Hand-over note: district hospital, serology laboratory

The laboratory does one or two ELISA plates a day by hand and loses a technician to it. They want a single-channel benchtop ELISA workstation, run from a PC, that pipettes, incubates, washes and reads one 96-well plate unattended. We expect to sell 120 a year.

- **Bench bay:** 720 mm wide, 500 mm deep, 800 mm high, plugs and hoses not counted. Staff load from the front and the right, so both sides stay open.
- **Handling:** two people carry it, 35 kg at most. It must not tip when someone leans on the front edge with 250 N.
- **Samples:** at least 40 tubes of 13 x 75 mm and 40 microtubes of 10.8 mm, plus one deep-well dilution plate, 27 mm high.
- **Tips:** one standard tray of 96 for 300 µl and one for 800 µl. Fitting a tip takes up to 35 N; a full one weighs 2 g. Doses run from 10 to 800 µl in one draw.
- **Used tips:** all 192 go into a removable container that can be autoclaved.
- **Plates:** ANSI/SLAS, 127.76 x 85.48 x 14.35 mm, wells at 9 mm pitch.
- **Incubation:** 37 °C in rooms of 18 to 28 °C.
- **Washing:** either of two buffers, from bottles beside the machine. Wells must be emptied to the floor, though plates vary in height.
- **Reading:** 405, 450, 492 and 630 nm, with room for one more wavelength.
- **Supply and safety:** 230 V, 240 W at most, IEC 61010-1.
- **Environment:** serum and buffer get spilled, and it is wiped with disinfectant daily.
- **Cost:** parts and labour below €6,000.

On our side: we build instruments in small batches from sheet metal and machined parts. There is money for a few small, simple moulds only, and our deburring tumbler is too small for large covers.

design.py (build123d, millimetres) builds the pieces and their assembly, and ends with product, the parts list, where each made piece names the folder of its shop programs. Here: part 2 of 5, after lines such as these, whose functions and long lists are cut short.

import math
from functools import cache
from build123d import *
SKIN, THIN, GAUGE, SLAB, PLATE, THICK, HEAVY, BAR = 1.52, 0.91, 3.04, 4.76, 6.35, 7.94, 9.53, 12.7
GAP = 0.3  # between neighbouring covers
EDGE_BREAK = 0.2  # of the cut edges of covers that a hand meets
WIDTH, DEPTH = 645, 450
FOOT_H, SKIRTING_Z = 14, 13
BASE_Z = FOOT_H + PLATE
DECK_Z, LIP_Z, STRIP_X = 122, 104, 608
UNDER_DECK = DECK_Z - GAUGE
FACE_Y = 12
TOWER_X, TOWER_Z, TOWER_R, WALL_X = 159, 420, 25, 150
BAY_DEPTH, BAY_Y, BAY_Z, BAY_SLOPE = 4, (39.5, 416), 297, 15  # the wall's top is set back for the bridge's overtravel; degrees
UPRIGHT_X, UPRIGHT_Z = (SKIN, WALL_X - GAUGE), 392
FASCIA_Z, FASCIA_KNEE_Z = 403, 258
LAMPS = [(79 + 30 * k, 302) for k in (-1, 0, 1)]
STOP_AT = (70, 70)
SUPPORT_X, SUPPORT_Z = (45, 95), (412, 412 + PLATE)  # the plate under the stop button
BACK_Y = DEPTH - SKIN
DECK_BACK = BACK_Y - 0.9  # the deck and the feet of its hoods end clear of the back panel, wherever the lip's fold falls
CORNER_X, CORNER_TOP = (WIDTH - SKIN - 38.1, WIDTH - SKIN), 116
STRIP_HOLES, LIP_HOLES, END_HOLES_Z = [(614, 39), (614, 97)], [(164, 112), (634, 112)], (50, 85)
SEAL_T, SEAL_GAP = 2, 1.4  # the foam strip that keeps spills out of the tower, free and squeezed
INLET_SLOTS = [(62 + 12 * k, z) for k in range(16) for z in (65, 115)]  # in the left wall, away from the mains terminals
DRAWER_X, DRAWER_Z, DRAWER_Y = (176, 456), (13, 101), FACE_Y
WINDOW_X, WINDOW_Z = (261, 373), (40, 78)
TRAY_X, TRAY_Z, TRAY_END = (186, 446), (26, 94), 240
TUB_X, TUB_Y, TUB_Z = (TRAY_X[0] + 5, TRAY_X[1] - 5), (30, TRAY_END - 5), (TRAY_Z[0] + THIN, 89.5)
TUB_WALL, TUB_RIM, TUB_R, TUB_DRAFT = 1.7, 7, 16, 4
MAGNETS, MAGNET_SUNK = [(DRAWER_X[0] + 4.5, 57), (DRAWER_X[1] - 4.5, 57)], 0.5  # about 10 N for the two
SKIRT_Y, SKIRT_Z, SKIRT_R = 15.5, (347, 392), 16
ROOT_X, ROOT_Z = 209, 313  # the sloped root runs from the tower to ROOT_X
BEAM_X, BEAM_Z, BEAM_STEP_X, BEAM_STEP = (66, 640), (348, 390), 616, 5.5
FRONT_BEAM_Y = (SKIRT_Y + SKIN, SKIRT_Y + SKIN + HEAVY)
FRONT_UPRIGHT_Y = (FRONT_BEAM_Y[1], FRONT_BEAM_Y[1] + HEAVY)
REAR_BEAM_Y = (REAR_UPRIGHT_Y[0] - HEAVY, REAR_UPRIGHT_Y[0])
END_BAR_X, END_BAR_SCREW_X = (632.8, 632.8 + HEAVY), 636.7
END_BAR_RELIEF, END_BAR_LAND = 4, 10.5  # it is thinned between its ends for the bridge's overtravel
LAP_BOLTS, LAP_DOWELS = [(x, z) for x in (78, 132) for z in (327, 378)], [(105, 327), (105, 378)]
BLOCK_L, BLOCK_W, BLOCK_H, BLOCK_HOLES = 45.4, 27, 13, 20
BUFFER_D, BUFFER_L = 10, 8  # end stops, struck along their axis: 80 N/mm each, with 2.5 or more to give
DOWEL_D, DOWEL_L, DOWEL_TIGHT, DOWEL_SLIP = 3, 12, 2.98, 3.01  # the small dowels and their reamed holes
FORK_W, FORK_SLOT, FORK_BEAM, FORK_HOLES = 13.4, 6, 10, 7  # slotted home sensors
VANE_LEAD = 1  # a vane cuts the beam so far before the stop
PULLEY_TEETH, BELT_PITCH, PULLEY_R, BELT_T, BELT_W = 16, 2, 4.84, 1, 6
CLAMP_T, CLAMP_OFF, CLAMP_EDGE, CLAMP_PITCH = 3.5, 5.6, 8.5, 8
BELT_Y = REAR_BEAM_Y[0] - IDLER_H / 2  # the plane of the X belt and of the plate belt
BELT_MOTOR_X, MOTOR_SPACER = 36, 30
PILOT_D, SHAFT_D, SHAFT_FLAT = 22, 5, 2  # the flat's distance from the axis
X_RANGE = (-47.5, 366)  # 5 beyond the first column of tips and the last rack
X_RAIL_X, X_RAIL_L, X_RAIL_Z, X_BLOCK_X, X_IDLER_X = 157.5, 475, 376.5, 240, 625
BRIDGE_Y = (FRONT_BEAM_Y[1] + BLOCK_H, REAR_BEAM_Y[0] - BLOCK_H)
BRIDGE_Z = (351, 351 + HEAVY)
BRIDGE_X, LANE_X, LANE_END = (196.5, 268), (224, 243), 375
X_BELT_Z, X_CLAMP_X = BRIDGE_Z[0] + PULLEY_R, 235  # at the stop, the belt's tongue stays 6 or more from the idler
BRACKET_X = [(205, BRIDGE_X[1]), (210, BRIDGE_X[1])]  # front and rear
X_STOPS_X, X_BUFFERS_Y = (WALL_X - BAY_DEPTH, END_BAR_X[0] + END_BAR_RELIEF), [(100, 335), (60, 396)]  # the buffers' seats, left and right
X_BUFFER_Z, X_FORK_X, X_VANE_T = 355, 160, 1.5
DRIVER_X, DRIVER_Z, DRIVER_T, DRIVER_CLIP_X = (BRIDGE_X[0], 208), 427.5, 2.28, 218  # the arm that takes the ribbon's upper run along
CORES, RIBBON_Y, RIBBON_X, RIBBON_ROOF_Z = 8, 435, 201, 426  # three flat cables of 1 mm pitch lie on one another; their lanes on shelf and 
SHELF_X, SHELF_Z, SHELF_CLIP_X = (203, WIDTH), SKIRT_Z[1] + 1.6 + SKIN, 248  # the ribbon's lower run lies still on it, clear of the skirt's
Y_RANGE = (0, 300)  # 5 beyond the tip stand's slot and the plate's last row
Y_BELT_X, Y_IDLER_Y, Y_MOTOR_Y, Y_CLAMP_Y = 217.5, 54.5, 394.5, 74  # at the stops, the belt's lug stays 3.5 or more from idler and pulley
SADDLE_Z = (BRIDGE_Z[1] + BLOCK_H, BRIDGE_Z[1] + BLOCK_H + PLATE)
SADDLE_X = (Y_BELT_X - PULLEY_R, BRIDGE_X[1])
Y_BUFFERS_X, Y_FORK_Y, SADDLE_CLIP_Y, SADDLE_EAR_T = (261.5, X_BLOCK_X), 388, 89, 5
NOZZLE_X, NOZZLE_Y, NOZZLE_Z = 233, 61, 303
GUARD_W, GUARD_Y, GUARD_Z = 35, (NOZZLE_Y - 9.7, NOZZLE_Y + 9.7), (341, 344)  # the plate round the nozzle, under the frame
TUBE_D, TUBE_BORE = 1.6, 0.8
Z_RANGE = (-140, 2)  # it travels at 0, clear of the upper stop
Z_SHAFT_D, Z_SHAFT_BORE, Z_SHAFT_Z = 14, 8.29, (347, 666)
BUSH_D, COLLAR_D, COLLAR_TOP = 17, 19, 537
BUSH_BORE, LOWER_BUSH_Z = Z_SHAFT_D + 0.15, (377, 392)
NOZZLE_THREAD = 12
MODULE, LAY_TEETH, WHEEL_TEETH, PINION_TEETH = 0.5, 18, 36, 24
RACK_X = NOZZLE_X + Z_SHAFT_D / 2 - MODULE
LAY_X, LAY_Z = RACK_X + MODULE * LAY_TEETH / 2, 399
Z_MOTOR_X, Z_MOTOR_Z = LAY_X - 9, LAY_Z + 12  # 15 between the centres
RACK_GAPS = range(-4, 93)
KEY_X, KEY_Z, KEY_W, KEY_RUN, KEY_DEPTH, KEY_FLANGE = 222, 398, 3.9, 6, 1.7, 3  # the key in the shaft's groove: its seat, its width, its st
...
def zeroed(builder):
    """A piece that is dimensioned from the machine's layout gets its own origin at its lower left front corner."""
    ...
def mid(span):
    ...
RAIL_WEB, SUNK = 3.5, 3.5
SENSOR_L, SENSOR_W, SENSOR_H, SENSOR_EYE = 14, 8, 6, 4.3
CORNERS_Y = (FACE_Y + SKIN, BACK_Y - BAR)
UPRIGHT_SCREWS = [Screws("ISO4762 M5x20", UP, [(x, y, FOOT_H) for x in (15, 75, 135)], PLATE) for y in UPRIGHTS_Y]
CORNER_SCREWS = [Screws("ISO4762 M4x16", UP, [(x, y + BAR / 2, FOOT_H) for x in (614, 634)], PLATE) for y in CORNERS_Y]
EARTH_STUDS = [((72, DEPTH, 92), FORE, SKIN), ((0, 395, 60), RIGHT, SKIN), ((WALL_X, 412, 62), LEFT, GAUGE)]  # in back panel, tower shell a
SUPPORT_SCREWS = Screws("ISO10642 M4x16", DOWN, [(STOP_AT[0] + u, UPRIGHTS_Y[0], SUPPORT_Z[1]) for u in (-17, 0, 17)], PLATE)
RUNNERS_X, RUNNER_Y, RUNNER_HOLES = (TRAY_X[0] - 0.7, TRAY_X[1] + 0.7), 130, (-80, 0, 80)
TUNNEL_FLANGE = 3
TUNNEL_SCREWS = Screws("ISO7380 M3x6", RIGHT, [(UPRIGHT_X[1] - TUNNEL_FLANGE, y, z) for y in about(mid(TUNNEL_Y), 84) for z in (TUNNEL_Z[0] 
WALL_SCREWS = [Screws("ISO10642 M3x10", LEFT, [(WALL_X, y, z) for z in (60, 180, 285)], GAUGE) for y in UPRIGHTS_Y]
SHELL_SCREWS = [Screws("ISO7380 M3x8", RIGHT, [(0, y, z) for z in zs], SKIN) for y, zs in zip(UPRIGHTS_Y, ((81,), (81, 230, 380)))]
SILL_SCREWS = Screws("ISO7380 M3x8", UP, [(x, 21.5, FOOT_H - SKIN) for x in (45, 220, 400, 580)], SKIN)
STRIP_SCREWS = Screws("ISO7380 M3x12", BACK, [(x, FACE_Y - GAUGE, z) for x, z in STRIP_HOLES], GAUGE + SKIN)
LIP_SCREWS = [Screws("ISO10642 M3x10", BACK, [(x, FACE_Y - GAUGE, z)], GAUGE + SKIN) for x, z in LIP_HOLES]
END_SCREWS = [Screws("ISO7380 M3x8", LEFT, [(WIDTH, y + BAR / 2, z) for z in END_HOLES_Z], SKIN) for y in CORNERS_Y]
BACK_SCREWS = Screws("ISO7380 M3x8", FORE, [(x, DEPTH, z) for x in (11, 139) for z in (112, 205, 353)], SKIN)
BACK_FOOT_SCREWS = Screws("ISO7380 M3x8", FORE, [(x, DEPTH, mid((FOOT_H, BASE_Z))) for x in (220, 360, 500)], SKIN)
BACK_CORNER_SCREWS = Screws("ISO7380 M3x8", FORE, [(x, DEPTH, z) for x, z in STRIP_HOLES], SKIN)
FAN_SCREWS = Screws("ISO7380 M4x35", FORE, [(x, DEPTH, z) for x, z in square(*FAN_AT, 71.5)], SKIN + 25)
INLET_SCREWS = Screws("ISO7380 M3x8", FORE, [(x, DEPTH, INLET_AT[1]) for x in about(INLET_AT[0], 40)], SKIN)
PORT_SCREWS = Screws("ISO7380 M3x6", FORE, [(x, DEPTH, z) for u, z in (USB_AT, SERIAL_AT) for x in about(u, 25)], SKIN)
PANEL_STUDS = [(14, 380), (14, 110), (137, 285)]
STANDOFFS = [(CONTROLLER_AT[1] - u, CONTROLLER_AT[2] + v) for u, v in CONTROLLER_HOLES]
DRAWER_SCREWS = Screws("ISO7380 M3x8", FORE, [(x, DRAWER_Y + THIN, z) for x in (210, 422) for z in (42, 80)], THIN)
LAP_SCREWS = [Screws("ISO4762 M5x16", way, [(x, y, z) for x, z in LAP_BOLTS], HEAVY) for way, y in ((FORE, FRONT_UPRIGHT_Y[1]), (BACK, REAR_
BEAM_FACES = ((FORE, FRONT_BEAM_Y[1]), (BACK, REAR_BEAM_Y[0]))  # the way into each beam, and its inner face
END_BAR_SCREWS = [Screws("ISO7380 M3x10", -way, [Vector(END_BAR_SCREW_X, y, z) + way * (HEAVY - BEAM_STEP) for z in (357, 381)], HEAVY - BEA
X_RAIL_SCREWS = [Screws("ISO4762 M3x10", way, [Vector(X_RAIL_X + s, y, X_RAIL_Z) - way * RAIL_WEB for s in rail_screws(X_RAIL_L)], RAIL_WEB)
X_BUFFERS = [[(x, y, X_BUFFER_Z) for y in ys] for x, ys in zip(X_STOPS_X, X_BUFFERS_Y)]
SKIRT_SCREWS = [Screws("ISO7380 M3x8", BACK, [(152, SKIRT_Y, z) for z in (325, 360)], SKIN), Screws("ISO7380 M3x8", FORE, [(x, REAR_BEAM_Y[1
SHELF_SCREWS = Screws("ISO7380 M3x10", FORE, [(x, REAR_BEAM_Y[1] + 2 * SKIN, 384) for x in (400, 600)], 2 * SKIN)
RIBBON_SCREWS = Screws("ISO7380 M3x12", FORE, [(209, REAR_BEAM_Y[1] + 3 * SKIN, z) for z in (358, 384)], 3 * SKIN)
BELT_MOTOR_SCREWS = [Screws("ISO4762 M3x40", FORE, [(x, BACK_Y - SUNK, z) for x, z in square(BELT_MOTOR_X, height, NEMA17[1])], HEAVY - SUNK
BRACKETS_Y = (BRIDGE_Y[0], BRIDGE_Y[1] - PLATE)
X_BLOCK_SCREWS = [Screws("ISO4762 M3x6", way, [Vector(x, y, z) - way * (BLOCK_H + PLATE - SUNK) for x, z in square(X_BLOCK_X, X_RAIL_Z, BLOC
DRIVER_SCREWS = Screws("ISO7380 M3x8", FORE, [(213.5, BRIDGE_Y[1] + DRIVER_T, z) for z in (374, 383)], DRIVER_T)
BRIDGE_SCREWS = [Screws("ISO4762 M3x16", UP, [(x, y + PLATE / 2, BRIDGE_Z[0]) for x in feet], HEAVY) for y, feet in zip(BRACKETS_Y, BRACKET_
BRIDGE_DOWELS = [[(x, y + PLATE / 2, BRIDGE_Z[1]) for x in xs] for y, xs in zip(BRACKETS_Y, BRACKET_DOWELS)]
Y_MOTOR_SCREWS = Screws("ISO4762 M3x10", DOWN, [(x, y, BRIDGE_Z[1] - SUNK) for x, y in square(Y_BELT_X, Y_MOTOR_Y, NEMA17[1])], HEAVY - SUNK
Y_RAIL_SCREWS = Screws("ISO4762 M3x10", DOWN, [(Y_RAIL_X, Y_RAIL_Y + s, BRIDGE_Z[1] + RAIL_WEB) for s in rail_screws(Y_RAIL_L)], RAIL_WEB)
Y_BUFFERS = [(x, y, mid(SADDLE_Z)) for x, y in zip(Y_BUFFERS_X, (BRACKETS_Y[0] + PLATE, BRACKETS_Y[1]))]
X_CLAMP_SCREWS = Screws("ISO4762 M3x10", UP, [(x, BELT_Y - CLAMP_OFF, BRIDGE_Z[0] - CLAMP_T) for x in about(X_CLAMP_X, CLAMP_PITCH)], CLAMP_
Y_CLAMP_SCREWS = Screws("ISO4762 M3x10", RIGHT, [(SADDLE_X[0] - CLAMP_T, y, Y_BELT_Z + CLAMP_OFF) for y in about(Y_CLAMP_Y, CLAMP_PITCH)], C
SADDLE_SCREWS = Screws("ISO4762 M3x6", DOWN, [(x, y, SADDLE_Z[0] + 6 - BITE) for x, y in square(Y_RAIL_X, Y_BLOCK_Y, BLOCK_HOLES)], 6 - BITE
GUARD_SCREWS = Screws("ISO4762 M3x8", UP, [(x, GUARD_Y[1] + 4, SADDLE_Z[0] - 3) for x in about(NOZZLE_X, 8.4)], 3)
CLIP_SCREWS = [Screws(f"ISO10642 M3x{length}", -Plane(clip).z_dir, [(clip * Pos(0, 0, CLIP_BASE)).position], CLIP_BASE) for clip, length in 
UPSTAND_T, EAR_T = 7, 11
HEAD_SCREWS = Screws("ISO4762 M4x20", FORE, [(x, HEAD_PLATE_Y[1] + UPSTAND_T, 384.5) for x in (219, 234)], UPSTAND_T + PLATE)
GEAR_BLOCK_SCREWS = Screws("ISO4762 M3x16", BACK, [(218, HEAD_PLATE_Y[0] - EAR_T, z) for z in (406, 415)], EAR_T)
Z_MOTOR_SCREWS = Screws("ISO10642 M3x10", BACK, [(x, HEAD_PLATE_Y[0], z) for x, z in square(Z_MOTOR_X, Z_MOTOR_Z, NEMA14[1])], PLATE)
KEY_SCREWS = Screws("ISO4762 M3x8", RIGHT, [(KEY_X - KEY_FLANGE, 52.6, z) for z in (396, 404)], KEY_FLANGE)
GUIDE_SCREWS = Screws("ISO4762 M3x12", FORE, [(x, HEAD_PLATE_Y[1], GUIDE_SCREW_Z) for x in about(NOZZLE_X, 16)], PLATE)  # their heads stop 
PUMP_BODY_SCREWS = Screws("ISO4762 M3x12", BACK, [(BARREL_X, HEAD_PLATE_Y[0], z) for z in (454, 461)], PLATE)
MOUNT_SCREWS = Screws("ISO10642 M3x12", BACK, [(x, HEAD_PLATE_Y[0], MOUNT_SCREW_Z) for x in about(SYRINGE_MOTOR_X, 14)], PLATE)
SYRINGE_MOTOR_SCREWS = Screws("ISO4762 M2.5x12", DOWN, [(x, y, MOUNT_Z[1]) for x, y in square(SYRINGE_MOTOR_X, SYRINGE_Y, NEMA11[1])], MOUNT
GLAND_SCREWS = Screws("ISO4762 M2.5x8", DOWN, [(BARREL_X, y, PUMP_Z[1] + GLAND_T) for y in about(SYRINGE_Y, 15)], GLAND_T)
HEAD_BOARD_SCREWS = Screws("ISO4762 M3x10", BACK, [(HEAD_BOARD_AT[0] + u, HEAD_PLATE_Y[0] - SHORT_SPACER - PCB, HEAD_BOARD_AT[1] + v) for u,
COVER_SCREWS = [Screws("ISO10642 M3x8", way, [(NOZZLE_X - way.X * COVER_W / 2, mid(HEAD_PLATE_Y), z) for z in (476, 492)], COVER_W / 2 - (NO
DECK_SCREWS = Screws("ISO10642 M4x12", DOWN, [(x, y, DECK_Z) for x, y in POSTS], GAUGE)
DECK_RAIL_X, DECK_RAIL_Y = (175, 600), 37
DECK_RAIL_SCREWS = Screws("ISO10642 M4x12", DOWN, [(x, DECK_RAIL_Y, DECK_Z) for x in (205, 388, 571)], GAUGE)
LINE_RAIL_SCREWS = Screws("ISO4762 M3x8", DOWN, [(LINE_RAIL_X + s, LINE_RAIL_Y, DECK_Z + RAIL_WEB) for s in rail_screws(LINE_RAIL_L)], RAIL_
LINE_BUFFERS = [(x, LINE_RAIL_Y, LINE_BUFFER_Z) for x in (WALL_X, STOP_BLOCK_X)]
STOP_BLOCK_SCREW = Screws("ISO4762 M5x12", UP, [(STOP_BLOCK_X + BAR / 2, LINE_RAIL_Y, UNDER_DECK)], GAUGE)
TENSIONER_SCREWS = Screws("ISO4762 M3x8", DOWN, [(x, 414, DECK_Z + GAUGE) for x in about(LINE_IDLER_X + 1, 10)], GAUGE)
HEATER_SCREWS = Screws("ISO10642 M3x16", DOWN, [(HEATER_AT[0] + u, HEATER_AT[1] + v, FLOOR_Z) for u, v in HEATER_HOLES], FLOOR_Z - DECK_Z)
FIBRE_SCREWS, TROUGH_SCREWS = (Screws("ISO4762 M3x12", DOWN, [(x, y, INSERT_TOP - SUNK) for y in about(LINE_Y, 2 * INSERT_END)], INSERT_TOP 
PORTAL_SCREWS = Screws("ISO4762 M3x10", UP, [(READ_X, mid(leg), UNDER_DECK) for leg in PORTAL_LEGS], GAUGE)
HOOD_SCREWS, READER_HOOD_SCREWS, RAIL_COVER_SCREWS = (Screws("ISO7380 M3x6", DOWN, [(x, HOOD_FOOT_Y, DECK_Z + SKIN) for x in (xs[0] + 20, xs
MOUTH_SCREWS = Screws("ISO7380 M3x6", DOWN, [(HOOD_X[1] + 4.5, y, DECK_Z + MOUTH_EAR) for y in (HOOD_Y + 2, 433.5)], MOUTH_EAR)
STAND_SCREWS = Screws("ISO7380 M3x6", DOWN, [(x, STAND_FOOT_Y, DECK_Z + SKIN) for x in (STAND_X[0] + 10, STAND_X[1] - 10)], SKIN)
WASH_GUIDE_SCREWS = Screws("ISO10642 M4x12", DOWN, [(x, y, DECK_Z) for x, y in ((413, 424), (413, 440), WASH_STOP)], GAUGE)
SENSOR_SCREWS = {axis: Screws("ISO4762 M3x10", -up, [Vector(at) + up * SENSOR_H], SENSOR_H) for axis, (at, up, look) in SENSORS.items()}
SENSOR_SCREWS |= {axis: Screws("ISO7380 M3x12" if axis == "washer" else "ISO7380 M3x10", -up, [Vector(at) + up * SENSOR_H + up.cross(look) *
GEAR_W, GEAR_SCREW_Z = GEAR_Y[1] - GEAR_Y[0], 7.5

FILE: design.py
@cache
def make_front_upright():
    with BuildPart() as part:
        face, (x0, x1), (a, b) = front(FRONT_UPRIGHT_Y[1]), UPRIGHT_X, SUPPORT_X
        pad(face, [(x0, BASE_Z), (x1, BASE_Z), (x1, UPRIGHT_Z), (b, UPRIGHT_Z, 5), (b, SUPPORT_Z[0]), (a, SUPPORT_Z[0]), (a, UPRIGHT_Z, 5), (x0, UPRIGHT_Z)], HEAVY)
        pad(face, rect((28, 122), (50, 165), 12), HEAVY, CUT)
        pad(face, rect((28, 124), (190, 314), 12), HEAVY, CUT)
        clear(LAP_SCREWS[0])
        holes([(x, FRONT_UPRIGHT_Y[1], z) for x, z in PANEL_STUDS], FORE, CLEARANCE[3], HEAVY, through=True)
        holes([(x, FRONT_UPRIGHT_Y[1], z) for x, z in LAP_DOWELS], FORE, 5.02, HEAVY, through=True, ream=True, sink=5.8)
        tapped(UPRIGHT_SCREWS[0], WALL_SCREWS[0], SHELL_SCREWS[0], SUPPORT_SCREWS)
    return zeroed(part)


@cache
def make_button_support():  # takes a blow on the stop button from the shell; the contact block passes through it
    with BuildPart() as part:
        pad(plan(SUPPORT_Z[0]), rect(SUPPORT_X, (FRONT_UPRIGHT_Y[0] - 2, STOP_AT[1] + 30), 3), PLATE)
        pad(plan(SUPPORT_Z[0]), rect(about(STOP_AT[0], 34), about(STOP_AT[1], 44), 2), PLATE, CUT)
        clear(SUPPORT_SCREWS)
    return zeroed(part)


@cache
def make_rear_upright():
    with BuildPart() as part:
        face = front(BACK_Y)
        pad(face, rect(UPRIGHT_X, (BASE_Z, UPRIGHT_Z)), HEAVY)
        pad(face, rect((20, 135), (40, 104), 5), HEAVY, CUT)
        pad(face, rect(about(FAN_AT[0], 90), about(FAN_AT[1], 110), 5), HEAVY, CUT)
        for screws in BELT_MOTOR_SCREWS:
            holes([p + BACK * SUNK for p in screws.points], FORE, 6.2, SUNK, flat=True)
            clear(screws, depth=HEAVY - SUNK)
        holes([(x, BACK_Y, z) for x, z in LAP_DOWELS], FORE, 4.98, HEAVY, through=True, ream=True, sink=5.8)
        tapped(LAP_SCREWS[1], BACK_SCREWS, through=HEAVY)
        tapped(UPRIGHT_SCREWS[1], WALL_SCREWS[1], SHELL_SCREWS[1])
    return zeroed(part)


@cache
def make_tower_wall():  # it shuts the mains compartment: no opening that stays open passes a finger
    foot, near, (a, b), root = BASE_Z + SEAL_GAP, FACE_Y + SKIN + GAP, BAY_Y, BAY_Z - GAUGE
    with BuildPart() as part:
        face = side(UPRIGHT_X[1])
        pad(face, [(near, foot), (BACK_Y, foot), (BACK_Y, ROOT_Z), (b + GAUGE, ROOT_Z), (b + GAUGE, root), (a - GAUGE, root), (a - GAUGE, UPRIGHT_Z), (FRONT_UPRIGHT_Y[0], UPRIGHT_Z), (FRONT_UPRIGHT_Y[0], ROOT_Z - 1), (near, ROOT_Z - 1)], GAUGE)
        fold(front(b), [(WALL_X, root - 5), (WALL_X, BAY_Z, 4), (X_STOPS_X[0], BAY_Z + BAY_DEPTH / math.tan(math.radians(BAY_SLOPE)), 4), (X_STOPS_X[0], UPRIGHT_Z)], GAUGE, b - a)
        pad(face, rect(TUNNEL_Y, TUNNEL_Z, 2), GAUGE, CUT)  # the carrier enters the tunnel end
        pad(face, rect(about(BELT_Y - 0.5, 10), (DECK_Z + 2, 148), 3), GAUGE, CUT)  # the plate belt and a sensor's lead
        boss(WALL_GROMMETS, LEFT, GROMMET_D, GAUGE, CUT)
        boss([(WALL_X, y, z) for y, z in WALL_SOCKETS.values()], LEFT, SOCKET_D + 0.3, GAUGE, CUT)  # IEC 61076-2-101 panel sockets
        clear(*WALL_SCREWS)
        holes([(WALL_X, y, z) for y, z in STANDOFFS], LEFT, 4.2, GAUGE, through=True, ream=True)
        holes(X_BUFFERS[0] + LINE_BUFFERS[:1], LEFT, 4, GAUGE, through=True, tap=True)
        tapped(TUNNEL_SCREWS, through=GAUGE)
        earth_hole(*EARTH_STUDS[2])
    return zeroed(part)

@cache
def make_tunnel_end():  # keeps the fan's air and the lamp's light out of reader and incubator
    wall, face = 2, UPRIGHT_X[1]
    tail_x, tail_y, tail_z = TAIL_X + CARRIER_RANGE[0] - 4.5, (TUNNEL_Y[0], CARRIER_Y[0] + LEDGE_W + 3), (TUNNEL_Z[0], CARRIER_Z[1] + 2)  # the sheath for the carrier's tail
    ys, zs, sheath_y, sheath_z = ((low - wall, high + wall) for low, high in (TUNNEL_Y, TUNNEL_Z, tail_y, tail_z))
    with BuildPart() as part:
        pad(side(TUNNEL_X - wall), rect(ys, zs, 2 + wall), face - TUNNEL_X + wall)
        pad(side(face - TUNNEL_FLANGE), rect(ys, (zs[0] - 9, zs[1] + 9), 4), TUNNEL_FLANGE)
        pad(side(tail_x - wall), rect(sheath_y, sheath_z, 2 + wall), TUNNEL_X - tail_x)
        pad(side(TUNNEL_X), rect(TUNNEL_Y, TUNNEL_Z, 2), face - TUNNEL_X, CUT)
        pad(side(tail_x), rect(tail_y, tail_z, 2), TUNNEL_X - tail_x, CUT)
        clear(TUNNEL_SCREWS)
    return zeroed(part)


def earth_hole(at, way, sheet):
    """For an M4 clinch stud; the coat is masked round it."""
    holes([at], way, 4, sheet, through=True, ream=True)


@cache
def make_tower_shell():
    with BuildPart() as part:
        fold(front(BACK_Y), [(TOWER_X, UPRIGHT_Z + 0.5), (TOWER_X, TOWER_Z, TOWER_R - SKIN), (0, TOWER_Z), (0, SKIRTING_Z)], SKIN, BACK_Y - FACE_Y - SKIN)
        boss([(*STOP_AT, TOWER_Z)], DOWN, 22.3, SKIN, CUT)  # IEC 60947-5-1 mounting hole
        pad(front(441), [(TOWER_X - TOWER_R, TOWER_Z - TOWER_R), (TOWER_X - 16, TOWER_Z + 6), (TOWER_X + 1, TOWER_Z + 6), (TOWER_X + 1, UPRIGHT_Z)], 30, CUT)  # the ribbon leaves here, and its driver comes in
        for y, z in INLET_SLOTS:
            slot(side(0), (y, z), (y, z + 37), 3, SKIN)
        break_edges(part, SKIN)
        clear(*SHELL_SCREWS)
        earth_hole(*EARTH_STUDS[1])
    return zeroed(part)


TOWER_TOP = [(TOWER_X, TOWER_Z, TOWER_R), (0, TOWER_Z, 2 * SKIN)]


@cache
def make_front_panel():
    sill, relief = FOOT_H - SKIN, 2 * SKIN + EDGE_BREAK
    with BuildPart() as part:
        face = front(FACE_Y + SKIN)
        pad(face, [(0, sill + relief), (CORNER_X[1], sill + relief), (CORNER_X[1], 115), (TOWER_X, 115), *TOWER_TOP], SKIN)
        fold(side(2), [(FACE_Y, 20), (FACE_Y, sill), (26.5, sill)], SKIN, 598)
        block((TOWER_X - relief, TOWER_X + 1), (FACE_Y, FACE_Y + SKIN), (DECK_Z + 1, ROOT_Z - 3), CUT)
        fold(plan(DECK_Z + 3), [(TOWER_X - 8, FACE_Y), (TOWER_X, FACE_Y), (TOWER_X, 26)], SKIN, ROOT_Z - DECK_Z - 8)
        pad(face, rect((TRAY_X[0] - 1.5, TRAY_X[1] + 1.5), (TRAY_Z[0] - 1.5, TRAY_Z[1] + 1.5), 2), SKIN, CUT)
        boss([(x, FACE_Y, z) for x, z in LAMPS], BACK, 8.3, SKIN, CUT)
        break_edges(part, SKIN)
        holes([(x, FACE_Y, z) for x, z in STRIP_HOLES + LIP_HOLES[1:]], BACK, CLEARANCE[3], SKIN, through=True)
        holes([(x, FACE_Y, z) for x, z in PANEL_STUDS], BACK, 3, SKIN, through=True, ream=True)  # clinch studs under the fascia
        holes([(x, FACE_Y, z) for x, z in LIP_HOLES[:1]], BACK, 4.2, SKIN, through=True, ream=True)  # clinch nut
        clear(SILL_SCREWS)
    return zeroed(part)


@cache
def make_fascia():
    with BuildPart() as part:
        pad(front(FACE_Y), [(0, SKIRTING_Z), (3, SKIRTING_Z), (TOWER_X, FASCIA_KNEE_Z, 70), (TOWER_X, FASCIA_Z, 27), (0, FASCIA_Z, 1)], GAUGE)
        boss([(x, FACE_Y, z) for x, z in LAMPS], FORE, 8.3, GAUGE, CUT)
        break_edges(part, GAUGE)
    return zeroed(part)


@cache
def make_back_panel():
    with BuildPart() as part:
        face = front(DEPTH)
        pad(face, [(0, SKIRTING_Z, 1), (WIDTH, SKIRTING_Z, 1), (WIDTH, DECK_Z + SKIN, 1), (WALL_X, DECK_Z + SKIN, 2), (WALL_X, UPRIGHT_Z - 6), (TOWER_X, UPRIGHT_Z), *TOWER_TOP], SKIN)
        for k in range(-4, 5):  # fan grille
            half = round(math.sqrt(36**2 - (8 * k) ** 2)) - 2
            slot(face, (FAN_AT[0] - half, FAN_AT[1] + 8 * k), (FAN_AT[0] + half, FAN_AT[1] + 8 * k), 4, SKIN)
        for k in range(12):
            slot(face, (200 + 12 * k, 45), (200 + 12 * k, 90), 4, SKIN)
        pad(face, rect(about(INLET_AT[0], 28.4), about(INLET_AT[1], 48.4), 1), SKIN, CUT)
        pad(face, rect(about(USB_AT[0], 13), about(USB_AT[1], 12), 1), SKIN, CUT)
        pad(face, rect(about(SERIAL_AT[0], 18), about(SERIAL_AT[1], 10), 2), SKIN, CUT)
        boss([(x, DEPTH, z) for x, z in COUPLINGS + [LEVEL_AT, DRAIN_OUTLET_AT]], FORE, 10.3, SKIN, CUT)
        break_edges(part, SKIN)
        clear(BACK_SCREWS, BACK_FOOT_SCREWS, BACK_CORNER_SCREWS, FAN_SCREWS, INLET_SCREWS, PORT_SCREWS, depth=SKIN)
        earth_hole(*EARTH_STUDS[0])
    return zeroed(part)


@cache
def make_end_panel():
    with BuildPart() as part:
        pad(side(WIDTH - SKIN), rect((FACE_Y - GAUGE, BACK_Y - GAP), (SKIRTING_Z, DECK_Z + SKIN), 2), SKIN)
        break_edges(part, SKIN)
        clear(*END_SCREWS)
    return zeroed(part)


@cache
def make_corner_post():
    with BuildPart() as part:
        block(CORNER_X, (CORNERS_Y[0], CORNERS_Y[0] + BAR), (BASE_Z, CORNER_TOP))
        tapped(STRIP_SCREWS, LIP_SCREWS[1], through=BAR)
        tapped(CORNER_SCREWS[0], END_SCREWS[0])
    return zeroed(part)


@cache
def make_deck_post():
    length = UNDER_DECK - BASE_Z
    with BuildPart() as part:
        turned([(0, 0), (BAR - 1, 0), (BAR, 0.5), (BAR, length - 0.5), (BAR - 1, length), (0, length)])
        holes([(0, 0, 0)], UP, 4, 12, tap=True)
        holes([(0, 0, length)], DOWN, 4, 12, tap=True)
    return finished(part)


@cache
def make_spacer(length):
    with BuildPart() as part:
        turned([(0, 0), (7.3, 0), (7.9, 0.3), (7.9, length - 0.3), (7.3, length), (0, length)])
        holes([(0, 0, length)], DOWN, CLEARANCE[3], length, through=True)
    return finished(part)


def make_motor_spacer():
    return make_spacer(MOTOR_SPACER)


def make_panel_spacer():
    return make_spacer(FRONT_UPRIGHT_Y[0] - FACE_Y - SKIN)


# ================================================================ deck and drawer
HOOD_TABS = [(x, y + SKIN / 2) for xs, y in ((HOOD_X, HOOD_Y), (READER_HOOD_X, READER_HOOD_Y)) for x in (xs[0] + 25, xs[1] - 25)]
STAND_TABS = [(x, y) for x in (STAND_X[0] + SKIN / 2, STAND_X[1] - SKIN / 2) for y in STAND_TABS_Y]
TAB_L, TAB_SLOT = 12, 2.2


@cache
def make_deck():
    lip_y, end = FACE_Y - GAUGE, WIDTH - SKIN - GAP
    with BuildPart() as part:
        fold(side(TOWER_X + GAP), [(DECK_BACK, DECK_Z), (lip_y, DECK_Z), (lip_y, SKIRTING_Z)], GAUGE, end - TOWER_X - GAP)
        block((WALL_X + GAP, TOWER_X + 1), (27, DECK_BACK), (UNDER_DECK, DECK_Z))
        pad(front(FACE_Y), [(TOWER_X - 1, LIP_Z + 7), (TOWER_X + 7, LIP_Z), (STRIP_X, LIP_Z, 2), (STRIP_X, 0), (TOWER_X - 1, 0)], GAUGE, CUT)
        under = plan(UNDER_DECK)
        pad(under, rect((KEYHOLE_X[0] - 22, KEYHOLE_X[1] + 18), (STAND_Y[0] + 3, 76), 5), GAUGE, CUT)  # used tips fall into the drawer
        for x, y in STAND_TABS:
            pad(under, rect(about(x, TAB_SLOT), about(y, TAB_L + 0.6)), GAUGE, CUT)
        for x, y in HOOD_TABS:
            pad(under, rect(about(x, TAB_L + 0.6), about(y, TAB_SLOT)), GAUGE, CUT)
        slot(under, (READ_X, ROWS_Y[0]), (READ_X, ROWS_Y[-1]), 6, GAUGE)  # fibres
        boss([(WASH_X, LINE_Y, UNDER_DECK)], UP, 13, GAUGE, CUT)  # the trough's drain
        boss([(x, y, UNDER_DECK) for x, y in [WASH_POST, *DECK_GROMMETS]], UP, GROMMET_D, GAUGE, CUT)  # washer post, heater leads and wash hoses
        break_edges(part, GAUGE)
        clear(DECK_SCREWS, DECK_RAIL_SCREWS, WASH_GUIDE_SCREWS, PORTAL_SCREWS, STOP_BLOCK_SCREW, STRIP_SCREWS, *LIP_SCREWS, depth=GAUGE)
        tapped(LINE_RAIL_SCREWS, TENSIONER_SCREWS, HEATER_SCREWS, FIBRE_SCREWS, TROUGH_SCREWS, HOOD_SCREWS, READER_HOOD_SCREWS, RAIL_COVER_SCREWS, MOUTH_SCREWS, STAND_SCREWS, SENSOR_SCREWS["carrier"], through=GAUGE)
        holes([(x, y, DECK_Z) for x, y in STUDS], DOWN, STUD_TAIL + 0.2, GAUGE, through=True)
    return zeroed(part)


@cache
def make_deck_rail():  # stiffens the deck over the drawer
    with BuildPart() as part:
        block(DECK_RAIL_X, about(DECK_RAIL_Y, BAR), (UNDER_DECK - BAR, UNDER_DECK))
        tapped(DECK_RAIL_SCREWS, through=BAR)
    return zeroed(part)


@cache
def make_guide_stud(staked=True):  # its head holds the racks' flanges down
    upset = [(0, -GAUGE - 1.6), (4.2, -GAUGE - 1.6), (6, -GAUGE - 0.5), (6, -GAUGE), (STUD_TAIL, -GAUGE)]  # heat-staked under the deck
    tail = [(0, -GAUGE - 5.3), (STUD_TAIL - 0.6, -GAUGE - 5.3), (STUD_TAIL, -GAUGE - 5)]
    neck = RACK_WALL + 0.5
    with BuildPart() as part:
        turned([*(upset if staked else tail), (STUD_TAIL, 0), (STUD_NECK, 0), (STUD_NECK, neck), (STUD_HEAD, neck), (STUD_HEAD, 4), (STUD_HEAD - 2, 5), (0, 5)])
    return finished(part)


WINDOW_SIZE, WINDOW_AT, WINDOW_SEAT = (124, 60), (mid(WINDOW_X), 64), 3
GRIP_Z = (WINDOW_Z[0], WINDOW_Z[1] + 10)  # the room for the fingers


@cache
def make_drawer_front():
    with BuildPart() as part:
        pad(front(DRAWER_Y), rect(DRAWER_X, DRAWER_Z, 2), DRAWER_Y)
        chamfer(part.faces().sort_by(Axis.Y)[0].edges(), 2)
        pad(front(DRAWER_Y), rect(WINDOW_X, WINDOW_Z, 2), DRAWER_Y, CUT)  # the recess is the pull
        pad(front(DRAWER_Y), rect(WINDOW_X, (WINDOW_Z[1] - 8, GRIP_Z[1]), 4), DRAWER_Y - 2.5, CUT)  # the fingers hook behind its upper edge
        pad(front(DRAWER_Y), rect(*(about(at, size + 0.6) for at, size in zip(WINDOW_AT, WINDOW_SIZE)), 4), WINDOW_SEAT, CUT)
        holes([(x, DRAWER_Y, z) for x, z in MAGNETS], FORE, 6.1, 3 + MAGNET_SUNK, flat=True)
        holes([p + FORE * THIN for p in DRAWER_SCREWS.points], FORE, 3, 8, tap=True)
    return zeroed(part)


@cache
def make_window():  # a cup, which leaves the fingers 16.7 behind the lip of the pull
    face = front(DRAWER_Y - WINDOW_SEAT)
    with BuildPart() as part:
        pad(face, rect(*(about(at, size) for at, size in zip(WINDOW_AT, WINDOW_SIZE)), 4), -BAR)
        pad(face, rect(WINDOW_X, GRIP_Z, 4), 2.5 - BAR, CUT)
    return zeroed(part)


@cache
def make_waste_tray():  # it carries the tub; its three free rims are hemmed
    (x0, x1), (z0, z1), edge = TRAY_X, TRAY_Z, 4 * THIN + 2 * GAP
    root, length, width = z1 - 2 * THIN, TRAY_END - DRAWER_Y, x1 - x0
    with BuildPart() as part:
        fold(front(TRAY_END - edge), [(x0, root), (x0, z0), (x1, z0), (x1, root)], THIN, length - 2 * edge)
        fold(side(x0 + edge), [(DRAWER_Y, z1), (DRAWER_Y, z0), (TRAY_END, z0), (TRAY_END, root)], THIN, width - 2 * edge)
        for at, inward, span in (((x0, DRAWER_Y + length / 2, root), RIGHT, length), ((x1, DRAWER_Y + length / 2, root), LEFT, length), ((mid(TRAY_X), TRAY_END, root), FORE, width)):
            hem(Plane(at, inward, inward.cross(UP)), THIN, 6, span - 2 * edge)
        pad(front(DRAWER_Y + THIN), rect(about(WINDOW_AT[0], WINDOW_SIZE[0] + 1), (WINDOW_AT[1] - WINDOW_SIZE[1] / 2 - 0.5, z1 + 5), 4), THIN, CUT)
        clear(DRAWER_SCREWS)
    return zeroed(part)


def tub_body(inset):
    """The drafted body of the tub, inset from its outside, up to the top of its rim."""
    (z0, z1), edge = TUB_Z, TUB_RIM + inset
    with BuildPart() as body:
        pad(plan(z1).reverse(), [(u, -v, r) for u, v, r in rect(*((low + edge, high - edge) for low, high in (TUB_X, TUB_Y)), TUB_R - inset)], z1 - z0 - inset, taper=TUB_DRAFT)
        fillet(body.faces().sort_by(Axis.Z)[0].edges(), 8 - inset)
    return body.part


@cache
def make_waste_tub():  # one skin without a seam, 2.5 litres; it lifts out by its rim and is autoclaved
    with BuildPart() as part:
        add(tub_body(0))
        pad(plan(TUB_Z[1] - TUB_WALL), rect(TUB_X, TUB_Y), TUB_WALL)
        add(tub_body(TUB_WALL), mode=CUT)
    return zeroed(part)


RUNNER_L, RUNNER_FLOOR, RUNNER_RAMP = 220, TRAY_Z[0] - BASE_Z, (2.5, 30)  # the drop of the ramp at each end, and its degrees


@cache
def make_drawer_runner():  # two under the tray and two over it; ramps and flared walls lead it in
    end, (drop, slope) = RUNNER_L / 2, RUNNER_RAMP
    with BuildPart() as part:
        block((-8, 7.88), (-end, end), (0, RUNNER_FLOOR))
        pad(plan(0), [(-8, 10 - end), (-3, 10 - end), (0, 20 - end), (0, end - 20), (-3, end - 10), (-8, end - 10)], BAR)
        for way in (1, -1):
            pad(side(-8), [(way * end, RUNNER_FLOOR - drop), (way * end, RUNNER_FLOOR), (way * (end - drop / math.tan(math.radians(slope))), RUNNER_FLOOR)], 16, CUT)
        holes([(-4, v, BAR) for v in RUNNER_HOLES], DOWN, CLEARANCE[3], BAR, through=True)
    return finished(part)


# ================================================================ frame and bridge
def beam(k):
    """The outline, step and holes that both beams have; k: 0 front, 1 rear."""
    (way, inner), (x0, x1), (z0, z1) = BEAM_FACES[k], BEAM_X, BEAM_Z
    outer = inner + way.Y * HEAVY
    pad(front(max(inner, outer)), [(x0, ROOT_Z + 1), (TOWER_X - 1, ROOT_Z + 1), (ROOT_X - 1, z0, 10), (x1, z0), (x1, z1), (x0, z1)], HEAVY)
    block((BEAM_STEP_X, x1), (outer, outer - way.Y * BEAM_STEP), BEAM_Z, CUT)  # clears the skirt's corner
    if k:  # the idler slides here to tension the belt
        slot(front(outer), (X_IDLER_X - 3, X_BELT_Z), (X_IDLER_X + 1, X_BELT_Z), CLEARANCE[3], HEAVY)
    clear(END_BAR_SCREWS[k])
    tapped(X_RAIL_SCREWS[k], SKIRT_SCREWS[k], through=HEAVY)
    holes([(x, outer, z) for x, z in LAP_DOWELS], -way, 5.02 if k else 4.98, HEAVY, through=True, ream=True)


@cache
def make_front_beam():
    with BuildPart() as part:
        beam(0)
        tapped(LAP_SCREWS[0], SENSOR_SCREWS["x"], through=HEAVY)
    return zeroed(part)


@cache
def make_rear_beam():
    with BuildPart() as part:
        beam(1)
        clear(LAP_SCREWS[1])
        tapped(RIBBON_SCREWS, SHELF_SCREWS, through=HEAVY)
    return zeroed(part)


@cache
def make_end_bar():
    with BuildPart() as part:
        block(END_BAR_X, (FRONT_BEAM_Y[1], REAR_BEAM_Y[0]), BEAM_Z)
        block((END_BAR_X[0], X_STOPS_X[1]), (FRONT_BEAM_Y[1] + END_BAR_LAND, REAR_BEAM_Y[0] - END_BAR_LAND), BEAM_Z, CUT)
        tapped(*END_BAR_SCREWS)
        holes(X_BUFFERS[1], RIGHT, 4, HEAVY - END_BAR_RELIEF, through=True, tap=True)
    return zeroed(part)


@cache
def make_skirt():
    rear, radius = REAR_BEAM_Y[1] + SKIN, SKIRT_R - SKIN
    with BuildPart() as part:
        fold(plan(ROOT_Z), [(146, SKIRT_Y), (WIDTH, SKIRT_Y, radius), (WIDTH, rear, radius), (WALL_X + 3, rear)], SKIN, SKIRT_Z[1] - ROOT_Z)
        pad(front(DEPTH), [(TOWER_X, ROOT_Z), (WIDTH + 1, ROOT_Z), (WIDTH + 1, SKIRT_Z[0]), (ROOT_X, SKIRT_Z[0], 6)], DEPTH, CUT)
        break_edges(part, SKIN)
        clear(*SKIRT_SCREWS)
        clear(SHELF_SCREWS, skip=SKIN)
        clear(RIBBON_SCREWS, skip=2 * SKIN)
    return zeroed(part)


@cache
def make_ribbon_shelf():  # its tongue covers the skirt's edge under the loop's nose at the end of X
    (x0, x1), back, corner = SHELF_X, REAR_BEAM_Y[1] + 2 * SKIN, WIDTH - SKIRT_R
    with BuildPart() as part:
        fold(side(x0), [(back, 352), (back, SHELF_Z), (RIBBON_Y - 4.4, SHELF_Z)], SKIN, x1 - x0)
        pad(front(back), [(x0 + 12, 352), (x1, 352), (x1, 378), (x0 + 12, 378, 3)], SKIN, CUT)
        block((corner, x1), (back - 2 * SKIN - EDGE_BREAK, back), (352, SHELF_Z), CUT)
        break_edges(part, SKIN)
        clear(SHELF_SCREWS, depth=SKIN)
        clear(RIBBON_SCREWS, skip=SKIN, depth=SKIN)
        tapped(CLIP_SCREWS[4], through=SKIN)
    return zeroed(part)


@cache
def make_ribbon_bracket():
    back, step = REAR_BEAM_Y[1] + 3 * SKIN, 402
    with BuildPart() as part:
        fold(side(146), [(back, 352), (back, RIBBON_ROOF_Z), (RIBBON_Y - 4.4, RIBBON_ROOF_Z)], SKIN, 69)
        pad(front(DEPTH), [(140, 340), (203, 340), (203, step), (TOWER_X + 1, step), (TOWER_X - 2, 412), (146, TOWER_Z), (140, TOWER_Z)], 30, CUT)
        clear(RIBBON_SCREWS, depth=SKIN)
        tapped(CLIP_SCREWS[0], through=SKIN)
    return zeroed(part)


def bracket(k):
    """What both brackets have; k: 0 front, 1 rear. Two dowels in each hold the bridge square."""
    pad(front(BRACKETS_Y[k] + PLATE), rect(BRACKET_X[k], (BRIDGE_Z[1], X_RAIL_Z + BLOCK_W / 2 + 0.5)), PLATE)
    counterbore(X_BLOCK_SCREWS[k], PLATE)
    tapped(BRIDGE_SCREWS[k])
    dowel_holes(BRIDGE_DOWELS[k], UP, DOWEL_TIGHT)
    holes([Y_BUFFERS[k]], BEAM_FACES[k][0], 4, PLATE, through=True, tap=True)


@cache
def make_front_bracket():
    with BuildPart() as part:
        bracket(0)
    return zeroed(part)


@cache
def make_rear_bracket():
    with BuildPart() as part:
        bracket(1)
        tapped(DRIVER_SCREWS, through=PLATE)
    return zeroed(part)


@cache
def make_ribbon_driver():  # it stands left of the head's lane, and reaches back over the ribbon's bracket
    (x0, x1), y, end = DRIVER_X, BRIDGE_Y[1] + DRIVER_T, RIBBON_Y + 5.6
    with BuildPart() as part:
        fold(side(x0), [(y, 369), (y, DRIVER_Z), (end, DRIVER_Z)], DRIVER_T, x1 - x0)
        pad(front(y), rect((x0, X_BLOCK_X - BLOCK_L / 2 - 0.4), (369, 388)), DRIVER_T)
        pad(plan(DRIVER_Z), rect((x0, DRIVER_CLIP_X + 7), (RIBBON_Y - 4.4, end)), DRIVER_T)
        clear(DRIVER_SCREWS)
        tapped(CLIP_SCREWS[1], through=DRIVER_T)
    return zeroed(part)

@cache
def make_bridge():
    (x0, x1), (y0, y1), tongue = BRIDGE_X, BRIDGE_Y, about(X_CLAMP_X, 17)
    tip, vane = BELT_Y + BELT_W / 2 + 0.4, (X_FORK_X + FORK_BEAM - VANE_LEAD - X_RANGE[0], LANE_X[0])
    left, right = X_STOPS_X[0] + BUFFER_L - X_RANGE[0], X_STOPS_X[1] - BUFFER_L - X_RANGE[1]  # the faces that strike the buffers
    with BuildPart() as part:
        pad(plan(BRIDGE_Z[0]), [(x0, y0, 2), (vane[0], y0, 4), (vane[0], FRONT_BEAM_Y[1] + 1.5), (vane[1], FRONT_BEAM_Y[1] + 1.5), (LANE_X[0], LANE_END, 4), (LANE_X[1], LANE_END, 4), (LANE_X[1], y0), (x1, y0), (x1, y1), (tongue[1], y1, 4), (tongue[1], tip), (tongue[0], tip), (tongue[0], y1, 4), (x0, y1, 2)], HEAVY)
        block((x0, LANE_X[0]), (FRONT_BEAM_Y[1], y0), (BRIDGE_Z[0] + X_VANE_T, BRIDGE_Z[1]), CUT)  # leaves the home sensor's vane
        for xs, ys in zip(((x0 - 5, left), (right, x1 + 5)), X_BUFFERS_Y):
            for y in ys:
                pad(plan(BRIDGE_Z[0]), rect(xs, about(y, BUFFER_D + 8), 3.5), HEAVY, CUT)
        pad(plan(BRIDGE_Z[0]), rect((x0 - 5, left), (360, 371), 3.5), HEAVY, CUT)  # the Y motor's lead passes down here
        block(about(X_CLAMP_X, 26), (BELT_Y - BELT_W / 2 - 0.7, tip), (BRIDGE_Z[1] - 2, BRIDGE_Z[1]), CUT)  # the belt's return run passes over
        boss([(Y_BELT_X, Y_MOTOR_Y, BRIDGE_Z[0])], UP, PILOT_D + 0.2, HEAVY, CUT)
        slot(plan(BRIDGE_Z[0]), *[(Y_BELT_X, y) for y in about(Y_IDLER_Y, 3)], CLEARANCE[3], HEAVY)
        counterbore(Y_MOTOR_SCREWS, HEAVY)
        clear(*BRIDGE_SCREWS)
        dowel_holes(BRIDGE_DOWELS[0] + BRIDGE_DOWELS[1], DOWN, DOWEL_SLIP, HEAVY)
        tapped(Y_RAIL_SCREWS, X_CLAMP_SCREWS, SENSOR_SCREWS["y"], CLIP_SCREWS[2], through=HEAVY)
    return zeroed(part)


@cache
def make_belt_clamp(tap=False):  # the belt lies along x and meets its seat on z = 0
    with BuildPart() as part:
        block(about(0, 16), (-3.4, CLAMP_EDGE), (0, CLAMP_T))
        block(about(0, 16), (-3.4, 3.1), (0, 0.8 * BELT_T), CUT)  # squeezes the belt by a fifth
        holes([(x, CLAMP_OFF, 0) for x in about(0, CLAMP_PITCH)], UP, 3 if tap else CLEARANCE[3], CLAMP_T, through=True, tap=tap)
    return finished(part)


def make_tapped_belt_clamp():  # drawn up by screws from above
    return make_belt_clamp(tap=True)


# ================================================================ head
@cache
def make_saddle():
    (x0, x1), (z0, z1), back, ear = SADDLE_X, SADDLE_Z, HEAD_PLATE_Y[1], about(SADDLE_CLIP_Y, 12)
    near, far = Y_BUFFERS[0][1] + BUFFER_L - Y_RANGE[0], Y_BUFFERS[1][1] - BUFFER_L - Y_RANGE[1]  # the faces that strike the buffers
    with BuildPart() as part:
        pad(plan(z0), [(x0, GEAR_BLOCK_Y), (HEAD_X[1], GEAR_BLOCK_Y), (HEAD_X[1], near, 3.3), (x1, near), (x1, far), (x0, far), (x0, ear[1], 3.3), (BRIDGE_X[0], ear[1], 2), (BRIDGE_X[0], ear[0], 2), (x0, ear[0], 3.3)], PLATE)
        block((BRIDGE_X[0], x0), (GEAR_BLOCK_Y, far), (z0, z1 - SADDLE_EAR_T), CUT)  # the clip's ear clears the belt clamp
        block((x0, 240), (back, back + UPSTAND_T), (z1, 389.5))
        block((x0, 221), about(Y_CLAMP_Y, 16), (BRIDGE_Z[1] + 1.4, z0))  # the belt is clamped to this lug
        boss([(NOZZLE_X, NOZZLE_Y, z1)], DOWN, BUSH_D + 0.2, 3, CUT)  # locates the head by its lower bush, and shuts that in
        boss([(NOZZLE_X, NOZZLE_Y, z0)], UP, Z_SHAFT_D + 1, PLATE, CUT)
        counterbore(SADDLE_SCREWS, PLATE)
        clear(HEAD_SCREWS, depth=UPSTAND_T)
        tapped(Y_CLAMP_SCREWS, through=221 - x0)
        tapped(GUARD_SCREWS, through=PLATE)
        tapped(CLIP_SCREWS[3], through=SADDLE_EAR_T)
    return zeroed(part)


@cache
def make_nozzle_guard():
    (y0, y1), (z0, z1), top = GUARD_Y, GUARD_Z, SADDLE_Z[0]
    vane = Y_FORK_Y - FORK_BEAM + VANE_LEAD - Y_RANGE[1]
    with BuildPart() as part:
        pad(plan(z0), rect(about(NOZZLE_X, GUARD_W), GUARD_Y, 3), z1 - z0)
        boss([(NOZZLE_X, NOZZLE_Y, z0)], UP, Z_SHAFT_D + 1, z1 - z0, CUT)
        block(about(NOZZLE_X, 11), (y1 - 2, y1), (z1, top))  # it hangs from the saddle, through the bridge's lane
        block(about(NOZZLE_X, 15), (y1 - 2, vane), (GUARD_SCREWS.points[0].Z, top))
        block(about(NOZZLE_X, 2), (y1, vane), (BRIDGE_Z[1] + 1.4, top))  # the home sensor's vane
        clear(GUARD_SCREWS)
    return zeroed(part)


GROOVE_W, GROOVE_DEPTH, KEY_WALL = KEY_W + 0.1, KEY_DEPTH + 0.2, 4.3
KEY_ENDS = [(NOZZLE_Y, z) for z in about(KEY_Z, KEY_RUN)]


@cache
def make_z_key():  # it keeps the shaft from turning; its round ends, 6 mm2 each, stop the stroke: 11 MPa at a stall, 35 in a hit at full speed
    with BuildPart() as part:
        pad(side(KEY_X - KEY_FLANGE), rect((GEAR_BLOCK_Y, NOZZLE_Y + 4.5), (391, 408), 2), KEY_FLANGE)
        with BuildSketch(side(KEY_X)), Locations((NOZZLE_Y, KEY_Z)):
            SlotCenterToCenter(KEY_RUN, KEY_W, rotation=90)
        extrude(amount=NOZZLE_X - Z_SHAFT_D / 2 + KEY_DEPTH - KEY_X)
        clear(KEY_SCREWS)
    return zeroed(part)


@cache
def make_gear_block():
    (x0, x1), back = HEAD_X, HEAD_PLATE_Y[0]
    with BuildPart() as part:
        block(HEAD_X, (GEAR_BLOCK_Y, back), (SADDLE_Z[1], GEAR_BLOCK_TOP))
        block((x0, KEY_X), (GEAR_BLOCK_Y, back - EAR_T), (SADDLE_Z[1], GEAR_BLOCK_TOP), CUT)
        pad(front(back), [(226, 388.5, 6), (x1 + 1, 388.5), (x1 + 1, GEAR_BLOCK_TOP + 1), (226, GEAR_BLOCK_TOP + 1)], back - GEAR_FLOOR_Y, CUT)
        slot(side(KEY_X), *KEY_ENDS, GROOVE_W, KEY_WALL)  # the key bears on its flanks and ends
        holes([(LAY_X, GEAR_FLOOR_Y, LAY_Z)], FORE, 11.02, GEAR_FLOOR_Y - GEAR_BLOCK_Y, through=True, ream=True)  # an F685 bearing slides in from each end, up to its flange
        holes([(LAY_X, GEAR_FLOOR_Y, LAY_Z)], FORE, 13, BEARING_FLANGE, flat=True)
        holes([(LAY_X, GEAR_BLOCK_Y, LAY_Z)], BACK, 13, BEARING_Y[0] + BEARING_FLANGE - GEAR_BLOCK_Y, flat=True)
        holes([(NOZZLE_X, NOZZLE_Y, SADDLE_Z[1])], UP, BUSH_D, LOWER_BUSH_Z[1] - SADDLE_Z[1], flat=True, ream=True, sink=BUSH_D + 0.8)
        holes([(NOZZLE_X, NOZZLE_Y, SADDLE_Z[1])], UP, Z_SHAFT_D + 0.5, GEAR_BLOCK_TOP - SADDLE_Z[1], through=True)
        clear(GEAR_BLOCK_SCREWS)
        dowel_holes([(x, back, z) for x, z in GEAR_DOWELS], FORE, DOWEL_TIGHT)
        tapped(KEY_SCREWS)
        holes([p + FORE * HEAD_SCREWS.grip for p in HEAD_SCREWS.points], FORE, 4, 7.8, tap=True)
    return zeroed(part)


@cache
def make_head_plate():
    (x0, x1), (y0, y1), notch = HEAD_X, HEAD_PLATE_Y, (PORTS_Z[0] - 5, PORTS_Z[1] + 5)
    with BuildPart() as part:
        pad(front(y1), [(x0, SADDLE_Z[1]), (x1, SADDLE_Z[1]), (x1, HEAD_TOP - 7), (x1 - 7, HEAD_TOP), (x0 + 7, HEAD_TOP), (x0, HEAD_TOP - 7), (x0, notch[1]), (BARREL_X + 5, notch[1], 4), (BARREL_X + 5, notch[0], 4), (x0 + 4, notch[0]), (x0 + 4, 420, 3.5), (x0, 420)], PLATE)
        pad(front(y1), rect((x1 - 6.5, x1 + 5), (498.5, GUIDE_Z[0]), 3.5), PLATE, CUT)  # leads pass to the head board
        boss([(Z_MOTOR_X, y0, Z_MOTOR_Z)], BACK, PILOT_D + 0.1, PLATE, CUT)
        clear(Z_MOTOR_SCREWS, GUIDE_SCREWS, PUMP_BODY_SCREWS, MOUNT_SCREWS)
        clear(HEAD_SCREWS, skip=UPSTAND_T)
        dowel_holes([(x, y0, z) for x, z in GEAR_DOWELS + GUIDE_DOWELS], BACK, DOWEL_SLIP, PLATE)
        tapped(GEAR_BLOCK_SCREWS, HEAD_BOARD_SCREWS, through=PLATE)
        tapped(*COVER_SCREWS)
    return zeroed(part)


@cache
def make_top_guide():
    back = HEAD_PLATE_Y[0]
    half = [(12, GEAR_BLOCK_Y, 6), (12, back - 10, 3.3), (17, back - 10), (17, back)]
    with BuildPart() as part:
        pad(plan(GUIDE_Z[0]), [(NOZZLE_X + way * u, *rest) for way in (1, -1) for u, *rest in half[::way]], GUIDE_Z[1] - GUIDE_Z[0])
        holes([(NOZZLE_X, NOZZLE_Y, GUIDE_Z[1])], DOWN, BUSH_D, GUIDE_Z[1] - GUIDE_Z[0], through=True, ream=True, sink=BUSH_D + 0.8)
        dowel_holes([(x, back, z) for x, z in GUIDE_DOWELS], FORE, DOWEL_TIGHT)
        tapped(GUIDE_SCREWS, SENSOR_SCREWS["z"])
    return zeroed(part)


@cache
def make_lower_bush():
    length = LOWER_BUSH_Z[1] - LOWER_BUSH_Z[0]
    with BuildPart() as part:
        turned([(0, 0), (BUSH_D - 0.54, 0), (BUSH_D + 0.06, 0.3), (BUSH_D + 0.06, length - 0.5), (BUSH_D - 0.54, length), (0, length)])
        holes([(0, 0, length)], DOWN, BUSH_BORE, length, through=True, ream=True, sink=BUSH_BORE + 0.6)
    return finished(part)


@cache
def make_collar_bush():
    low, high = GUIDE_Z[0] - GUIDE_Z[1], COLLAR_TOP - GUIDE_Z[1]
    flange = [(22, 0), (22, 6.3), (COLLAR_D, 6.3)]  # shut in between top guide and cover
    with BuildPart() as part:
        turned([(0, low), (BUSH_D - 0.54, low), (BUSH_D + 0.06, low + 0.5), (BUSH_D + 0.06, 0), *flange, (COLLAR_D, high - 0.5), (COLLAR_D - 1, high), (0, high)])
        holes([(0, 0, low)], UP, BUSH_BORE, high - low, through=True, ream=True, sink=BUSH_BORE + 0.6)
    return finished(part)


GROOVE_Z = [z - Z_SHAFT_Z[0] - stroke + way * (GROOVE_W - KEY_W) / 2 for (y, z), stroke, way in zip(KEY_ENDS, Z_RANGE[::-1], (1, -1))]
RACK_MIDDLE = LAY_Z - Z_SHAFT_Z[0]  # the gap that is in mesh
RACK_SPAN = [RACK_MIDDLE + math.pi * MODULE * (k - 0.5) for k in (RACK_GAPS.start, RACK_GAPS.stop)]


@cache
def make_z_shaft():
    length, r, lean = Z_SHAFT_Z[1] - Z_SHAFT_Z[0], Z_SHAFT_D / 2, math.tan(math.radians(20))
    pitch_x, half = RACK_X - NOZZLE_X, math.pi * MODULE / 4 + 0.025
    with BuildPart() as part:
        turned([(Z_SHAFT_BORE, 0), (Z_SHAFT_D, 0), (Z_SHAFT_D, length), (Z_SHAFT_BORE, length)])
        gap = outline([(pitch_x + e, s * (half + e * lean)) for e, s in ((-1.25 * MODULE, -1), (2 * MODULE, -1), (2 * MODULE, 1), (-1.25 * MODULE, 1))])
        extrude([front(r) * Pos(0, RACK_MIDDLE + k * math.pi * MODULE) * gap for k in RACK_GAPS], Z_SHAFT_D, dir=FORE, mode=CUT)
        slot(side(-r), (0, GROOVE_Z[0]), (0, GROOVE_Z[1]), GROOVE_W, GROOVE_DEPTH)  # its ends stop the stroke
        holes([(0, 0, 0)], UP, 10, NOZZLE_THREAD + 2, tap=True, pitch=1)
        holes([(0, 0, length)], DOWN, 10, NOZZLE_THREAD + 2, tap=True, pitch=1)
        holes([(0, r, GUIDE_Z[0] - SENSOR_EYE - Z_SHAFT_Z[0])], FORE, 3, 4, through=True)  # home mark
    return finished(part)


@cache
def make_hose_grommet():
    with BuildPart() as part:
        turned([(0, -NOZZLE_THREAD), (8.6, -NOZZLE_THREAD), (10, 0.7 - NOZZLE_THREAD), (10, -2), (8.6, -2), (8.6, 0), (13.6, 0), (13.6, 1), (11.6, 2), (0, 2)])
        thread((0, 0, -2), DOWN, 10, NOZZLE_THREAD - 2, 1)
        holes([(0, 0, -NOZZLE_THREAD)], UP, 4, NOZZLE_THREAD + 2, through=True)
    return finished(part)


NOZZLE_FLATS = (12, -5)  # across the spanner flats, and their lower end
LINER_D, LINER_L = 2.6, 51.5


@cache
def make_nozzle():
    tip, top, (across, collar) = NOZZLE_Z - Z_SHAFT_Z[0], NOZZLE_THREAD, NOZZLE_FLATS
    cone = [(0, tip), (4.2, tip), (4.8, tip + 0.5), (5.8, tip + 9), (5.8, tip + 14), (7, tip + 15)]  # the neck over the cone enters the tip stand's slot
    with BuildPart() as part:
        turned([*cone, (7, collar), (13, collar), (14, collar + 0.5), (14, 0), (8.6, 0), (8.6, 2), (10, 2), (10, top - 0.7), (8.6, top), (0, top)])
        for y in about(0, across):
            block(about(0, 14), (y, 2 * y), (collar, 0), CUT)
        thread((0, 0, 2), UP, 10, top - 2, 1)
        holes([(0, 0, top)], DOWN, 5, 5.5, tap=True)  # for the air line's fitting
        holes([(0, 0, top)], DOWN, LINER_D + 0.1, 30)
        holes([(0, 0, tip)], UP, LINER_D + 0.1, 26.1)
    return finished(part)


@cache
def make_nozzle_liner():  # it fills the drilled bore, to keep the air cushion small
    with BuildPart() as part:
        turned([(TUBE_BORE, 0), (LINER_D, 0), (LINER_D, LINER_L), (TUBE_BORE, LINER_L)])
    return finished(part)


JOURNAL_D, LAY_FLAT = SHAFT_D + 0.005, (-SHAFT_FLAT, 11)  # k5; x of the set screw's flat, and where it starts
JOURNALS = [(BEARING_Y[0] + 0.4 - NOZZLE_Y, BEARING_Y[0] + BEARING_W - NOZZLE_Y), (BEARING_Y[1] - NOZZLE_Y, GEAR_Y[1] - NOZZLE_Y)]


@cache
def make_lay_shaft(d=JOURNAL_D):
    (start, near), (far, end) = JOURNALS
    with BuildPart() as part:
        turned([(0, start), (4.4, start), (d, start + (d - 4.4) / 2), (d, near), (6.4, near), (6.4, far), (d, far), (d, end - (d - 4.4) / 2), (4.4, end), (0, end)])
        block((-d, LAY_FLAT[0]), about(0, d), (LAY_FLAT[1], end), CUT)
        teeth(LAY_TEETH, -LAY_FACE / 2, LAY_FACE)
    return finished(part)


def gear(count, hub_d, length):
    teeth(count, 0, GEAR_W)
    turned([(0, GEAR_W), (hub_d, GEAR_W), (hub_d, 10), *([(6.6, 10), (6.6, length)] if length > 10 else []), (0, length)])
    holes([(0, 0, length)], DOWN, SHAFT_D + 0.03, length, through=True, ream=True, sink=5.6)
    holes([(hub_d / 2, 0, GEAR_SCREW_Z)], LEFT, 3, hub_d / 2 - 1.8, through=True, tap=True)


@cache
def make_z_wheel():
    with BuildPart() as part:
        gear(WHEEL_TEETH, 12, GEAR_Y[1] - BEARING_Y[1] - BEARING_W)
    return finished(part)


@cache
def make_z_pinion():
    with BuildPart() as part:
        gear(PINION_TEETH, 10.5, 10)
    return finished(part)


@cache
def make_syringe_body():  # it carries no load but its seal's, and touches no motor
    back, axis = HEAD_PLATE_Y[1], (BARREL_X, SYRINGE_Y, PUMP_Z[1])
    with BuildPart() as part:
        block(about(BARREL_X, BARREL_W), (back, SYRINGE_Y + GLAND_L / 2 + 1), PUMP_Z)
        holes([axis], DOWN, 8.5, 1.8, flat=True)  # O-ring 6 x 1.5, squeezed 17%
        holes([axis], DOWN, PLUNGER_D + 0.1, 34.5, flat=True)
        holes([p + DOWN * GLAND_T for p in GLAND_SCREWS.points], DOWN, 2.5, 5.8, tap=True)
        tapped(PUMP_BODY_SCREWS)
        holes([(BARREL_X, back, z) for z in PORTS_Z], BACK, 5, 5.5, tap=True)
        holes([(BARREL_X, back, z) for z in PORTS_Z], BACK, 1.6, SYRINGE_Y - back - 1, through=True)
    return zeroed(part)


@cache
def make_syringe_mount():  # takes the motor's thrust and heat into the head plate
    axis = (SYRINGE_MOTOR_X, SYRINGE_Y, MOUNT_Z[0])
    with BuildPart() as part:
        block(MOUNT_X, (HEAD_PLATE_Y[1], MOUNT_BACK), MOUNT_Z)
        boss([axis], UP, PILOT_D + 0.1, 2.2, CUT)
        boss([axis], UP, 13, MOUNT_Z[1] - MOUNT_Z[0], CUT)
        clear(SYRINGE_MOTOR_SCREWS)
        tapped(MOUNT_SCREWS, SENSOR_SCREWS["plunger"])
    return zeroed(part)
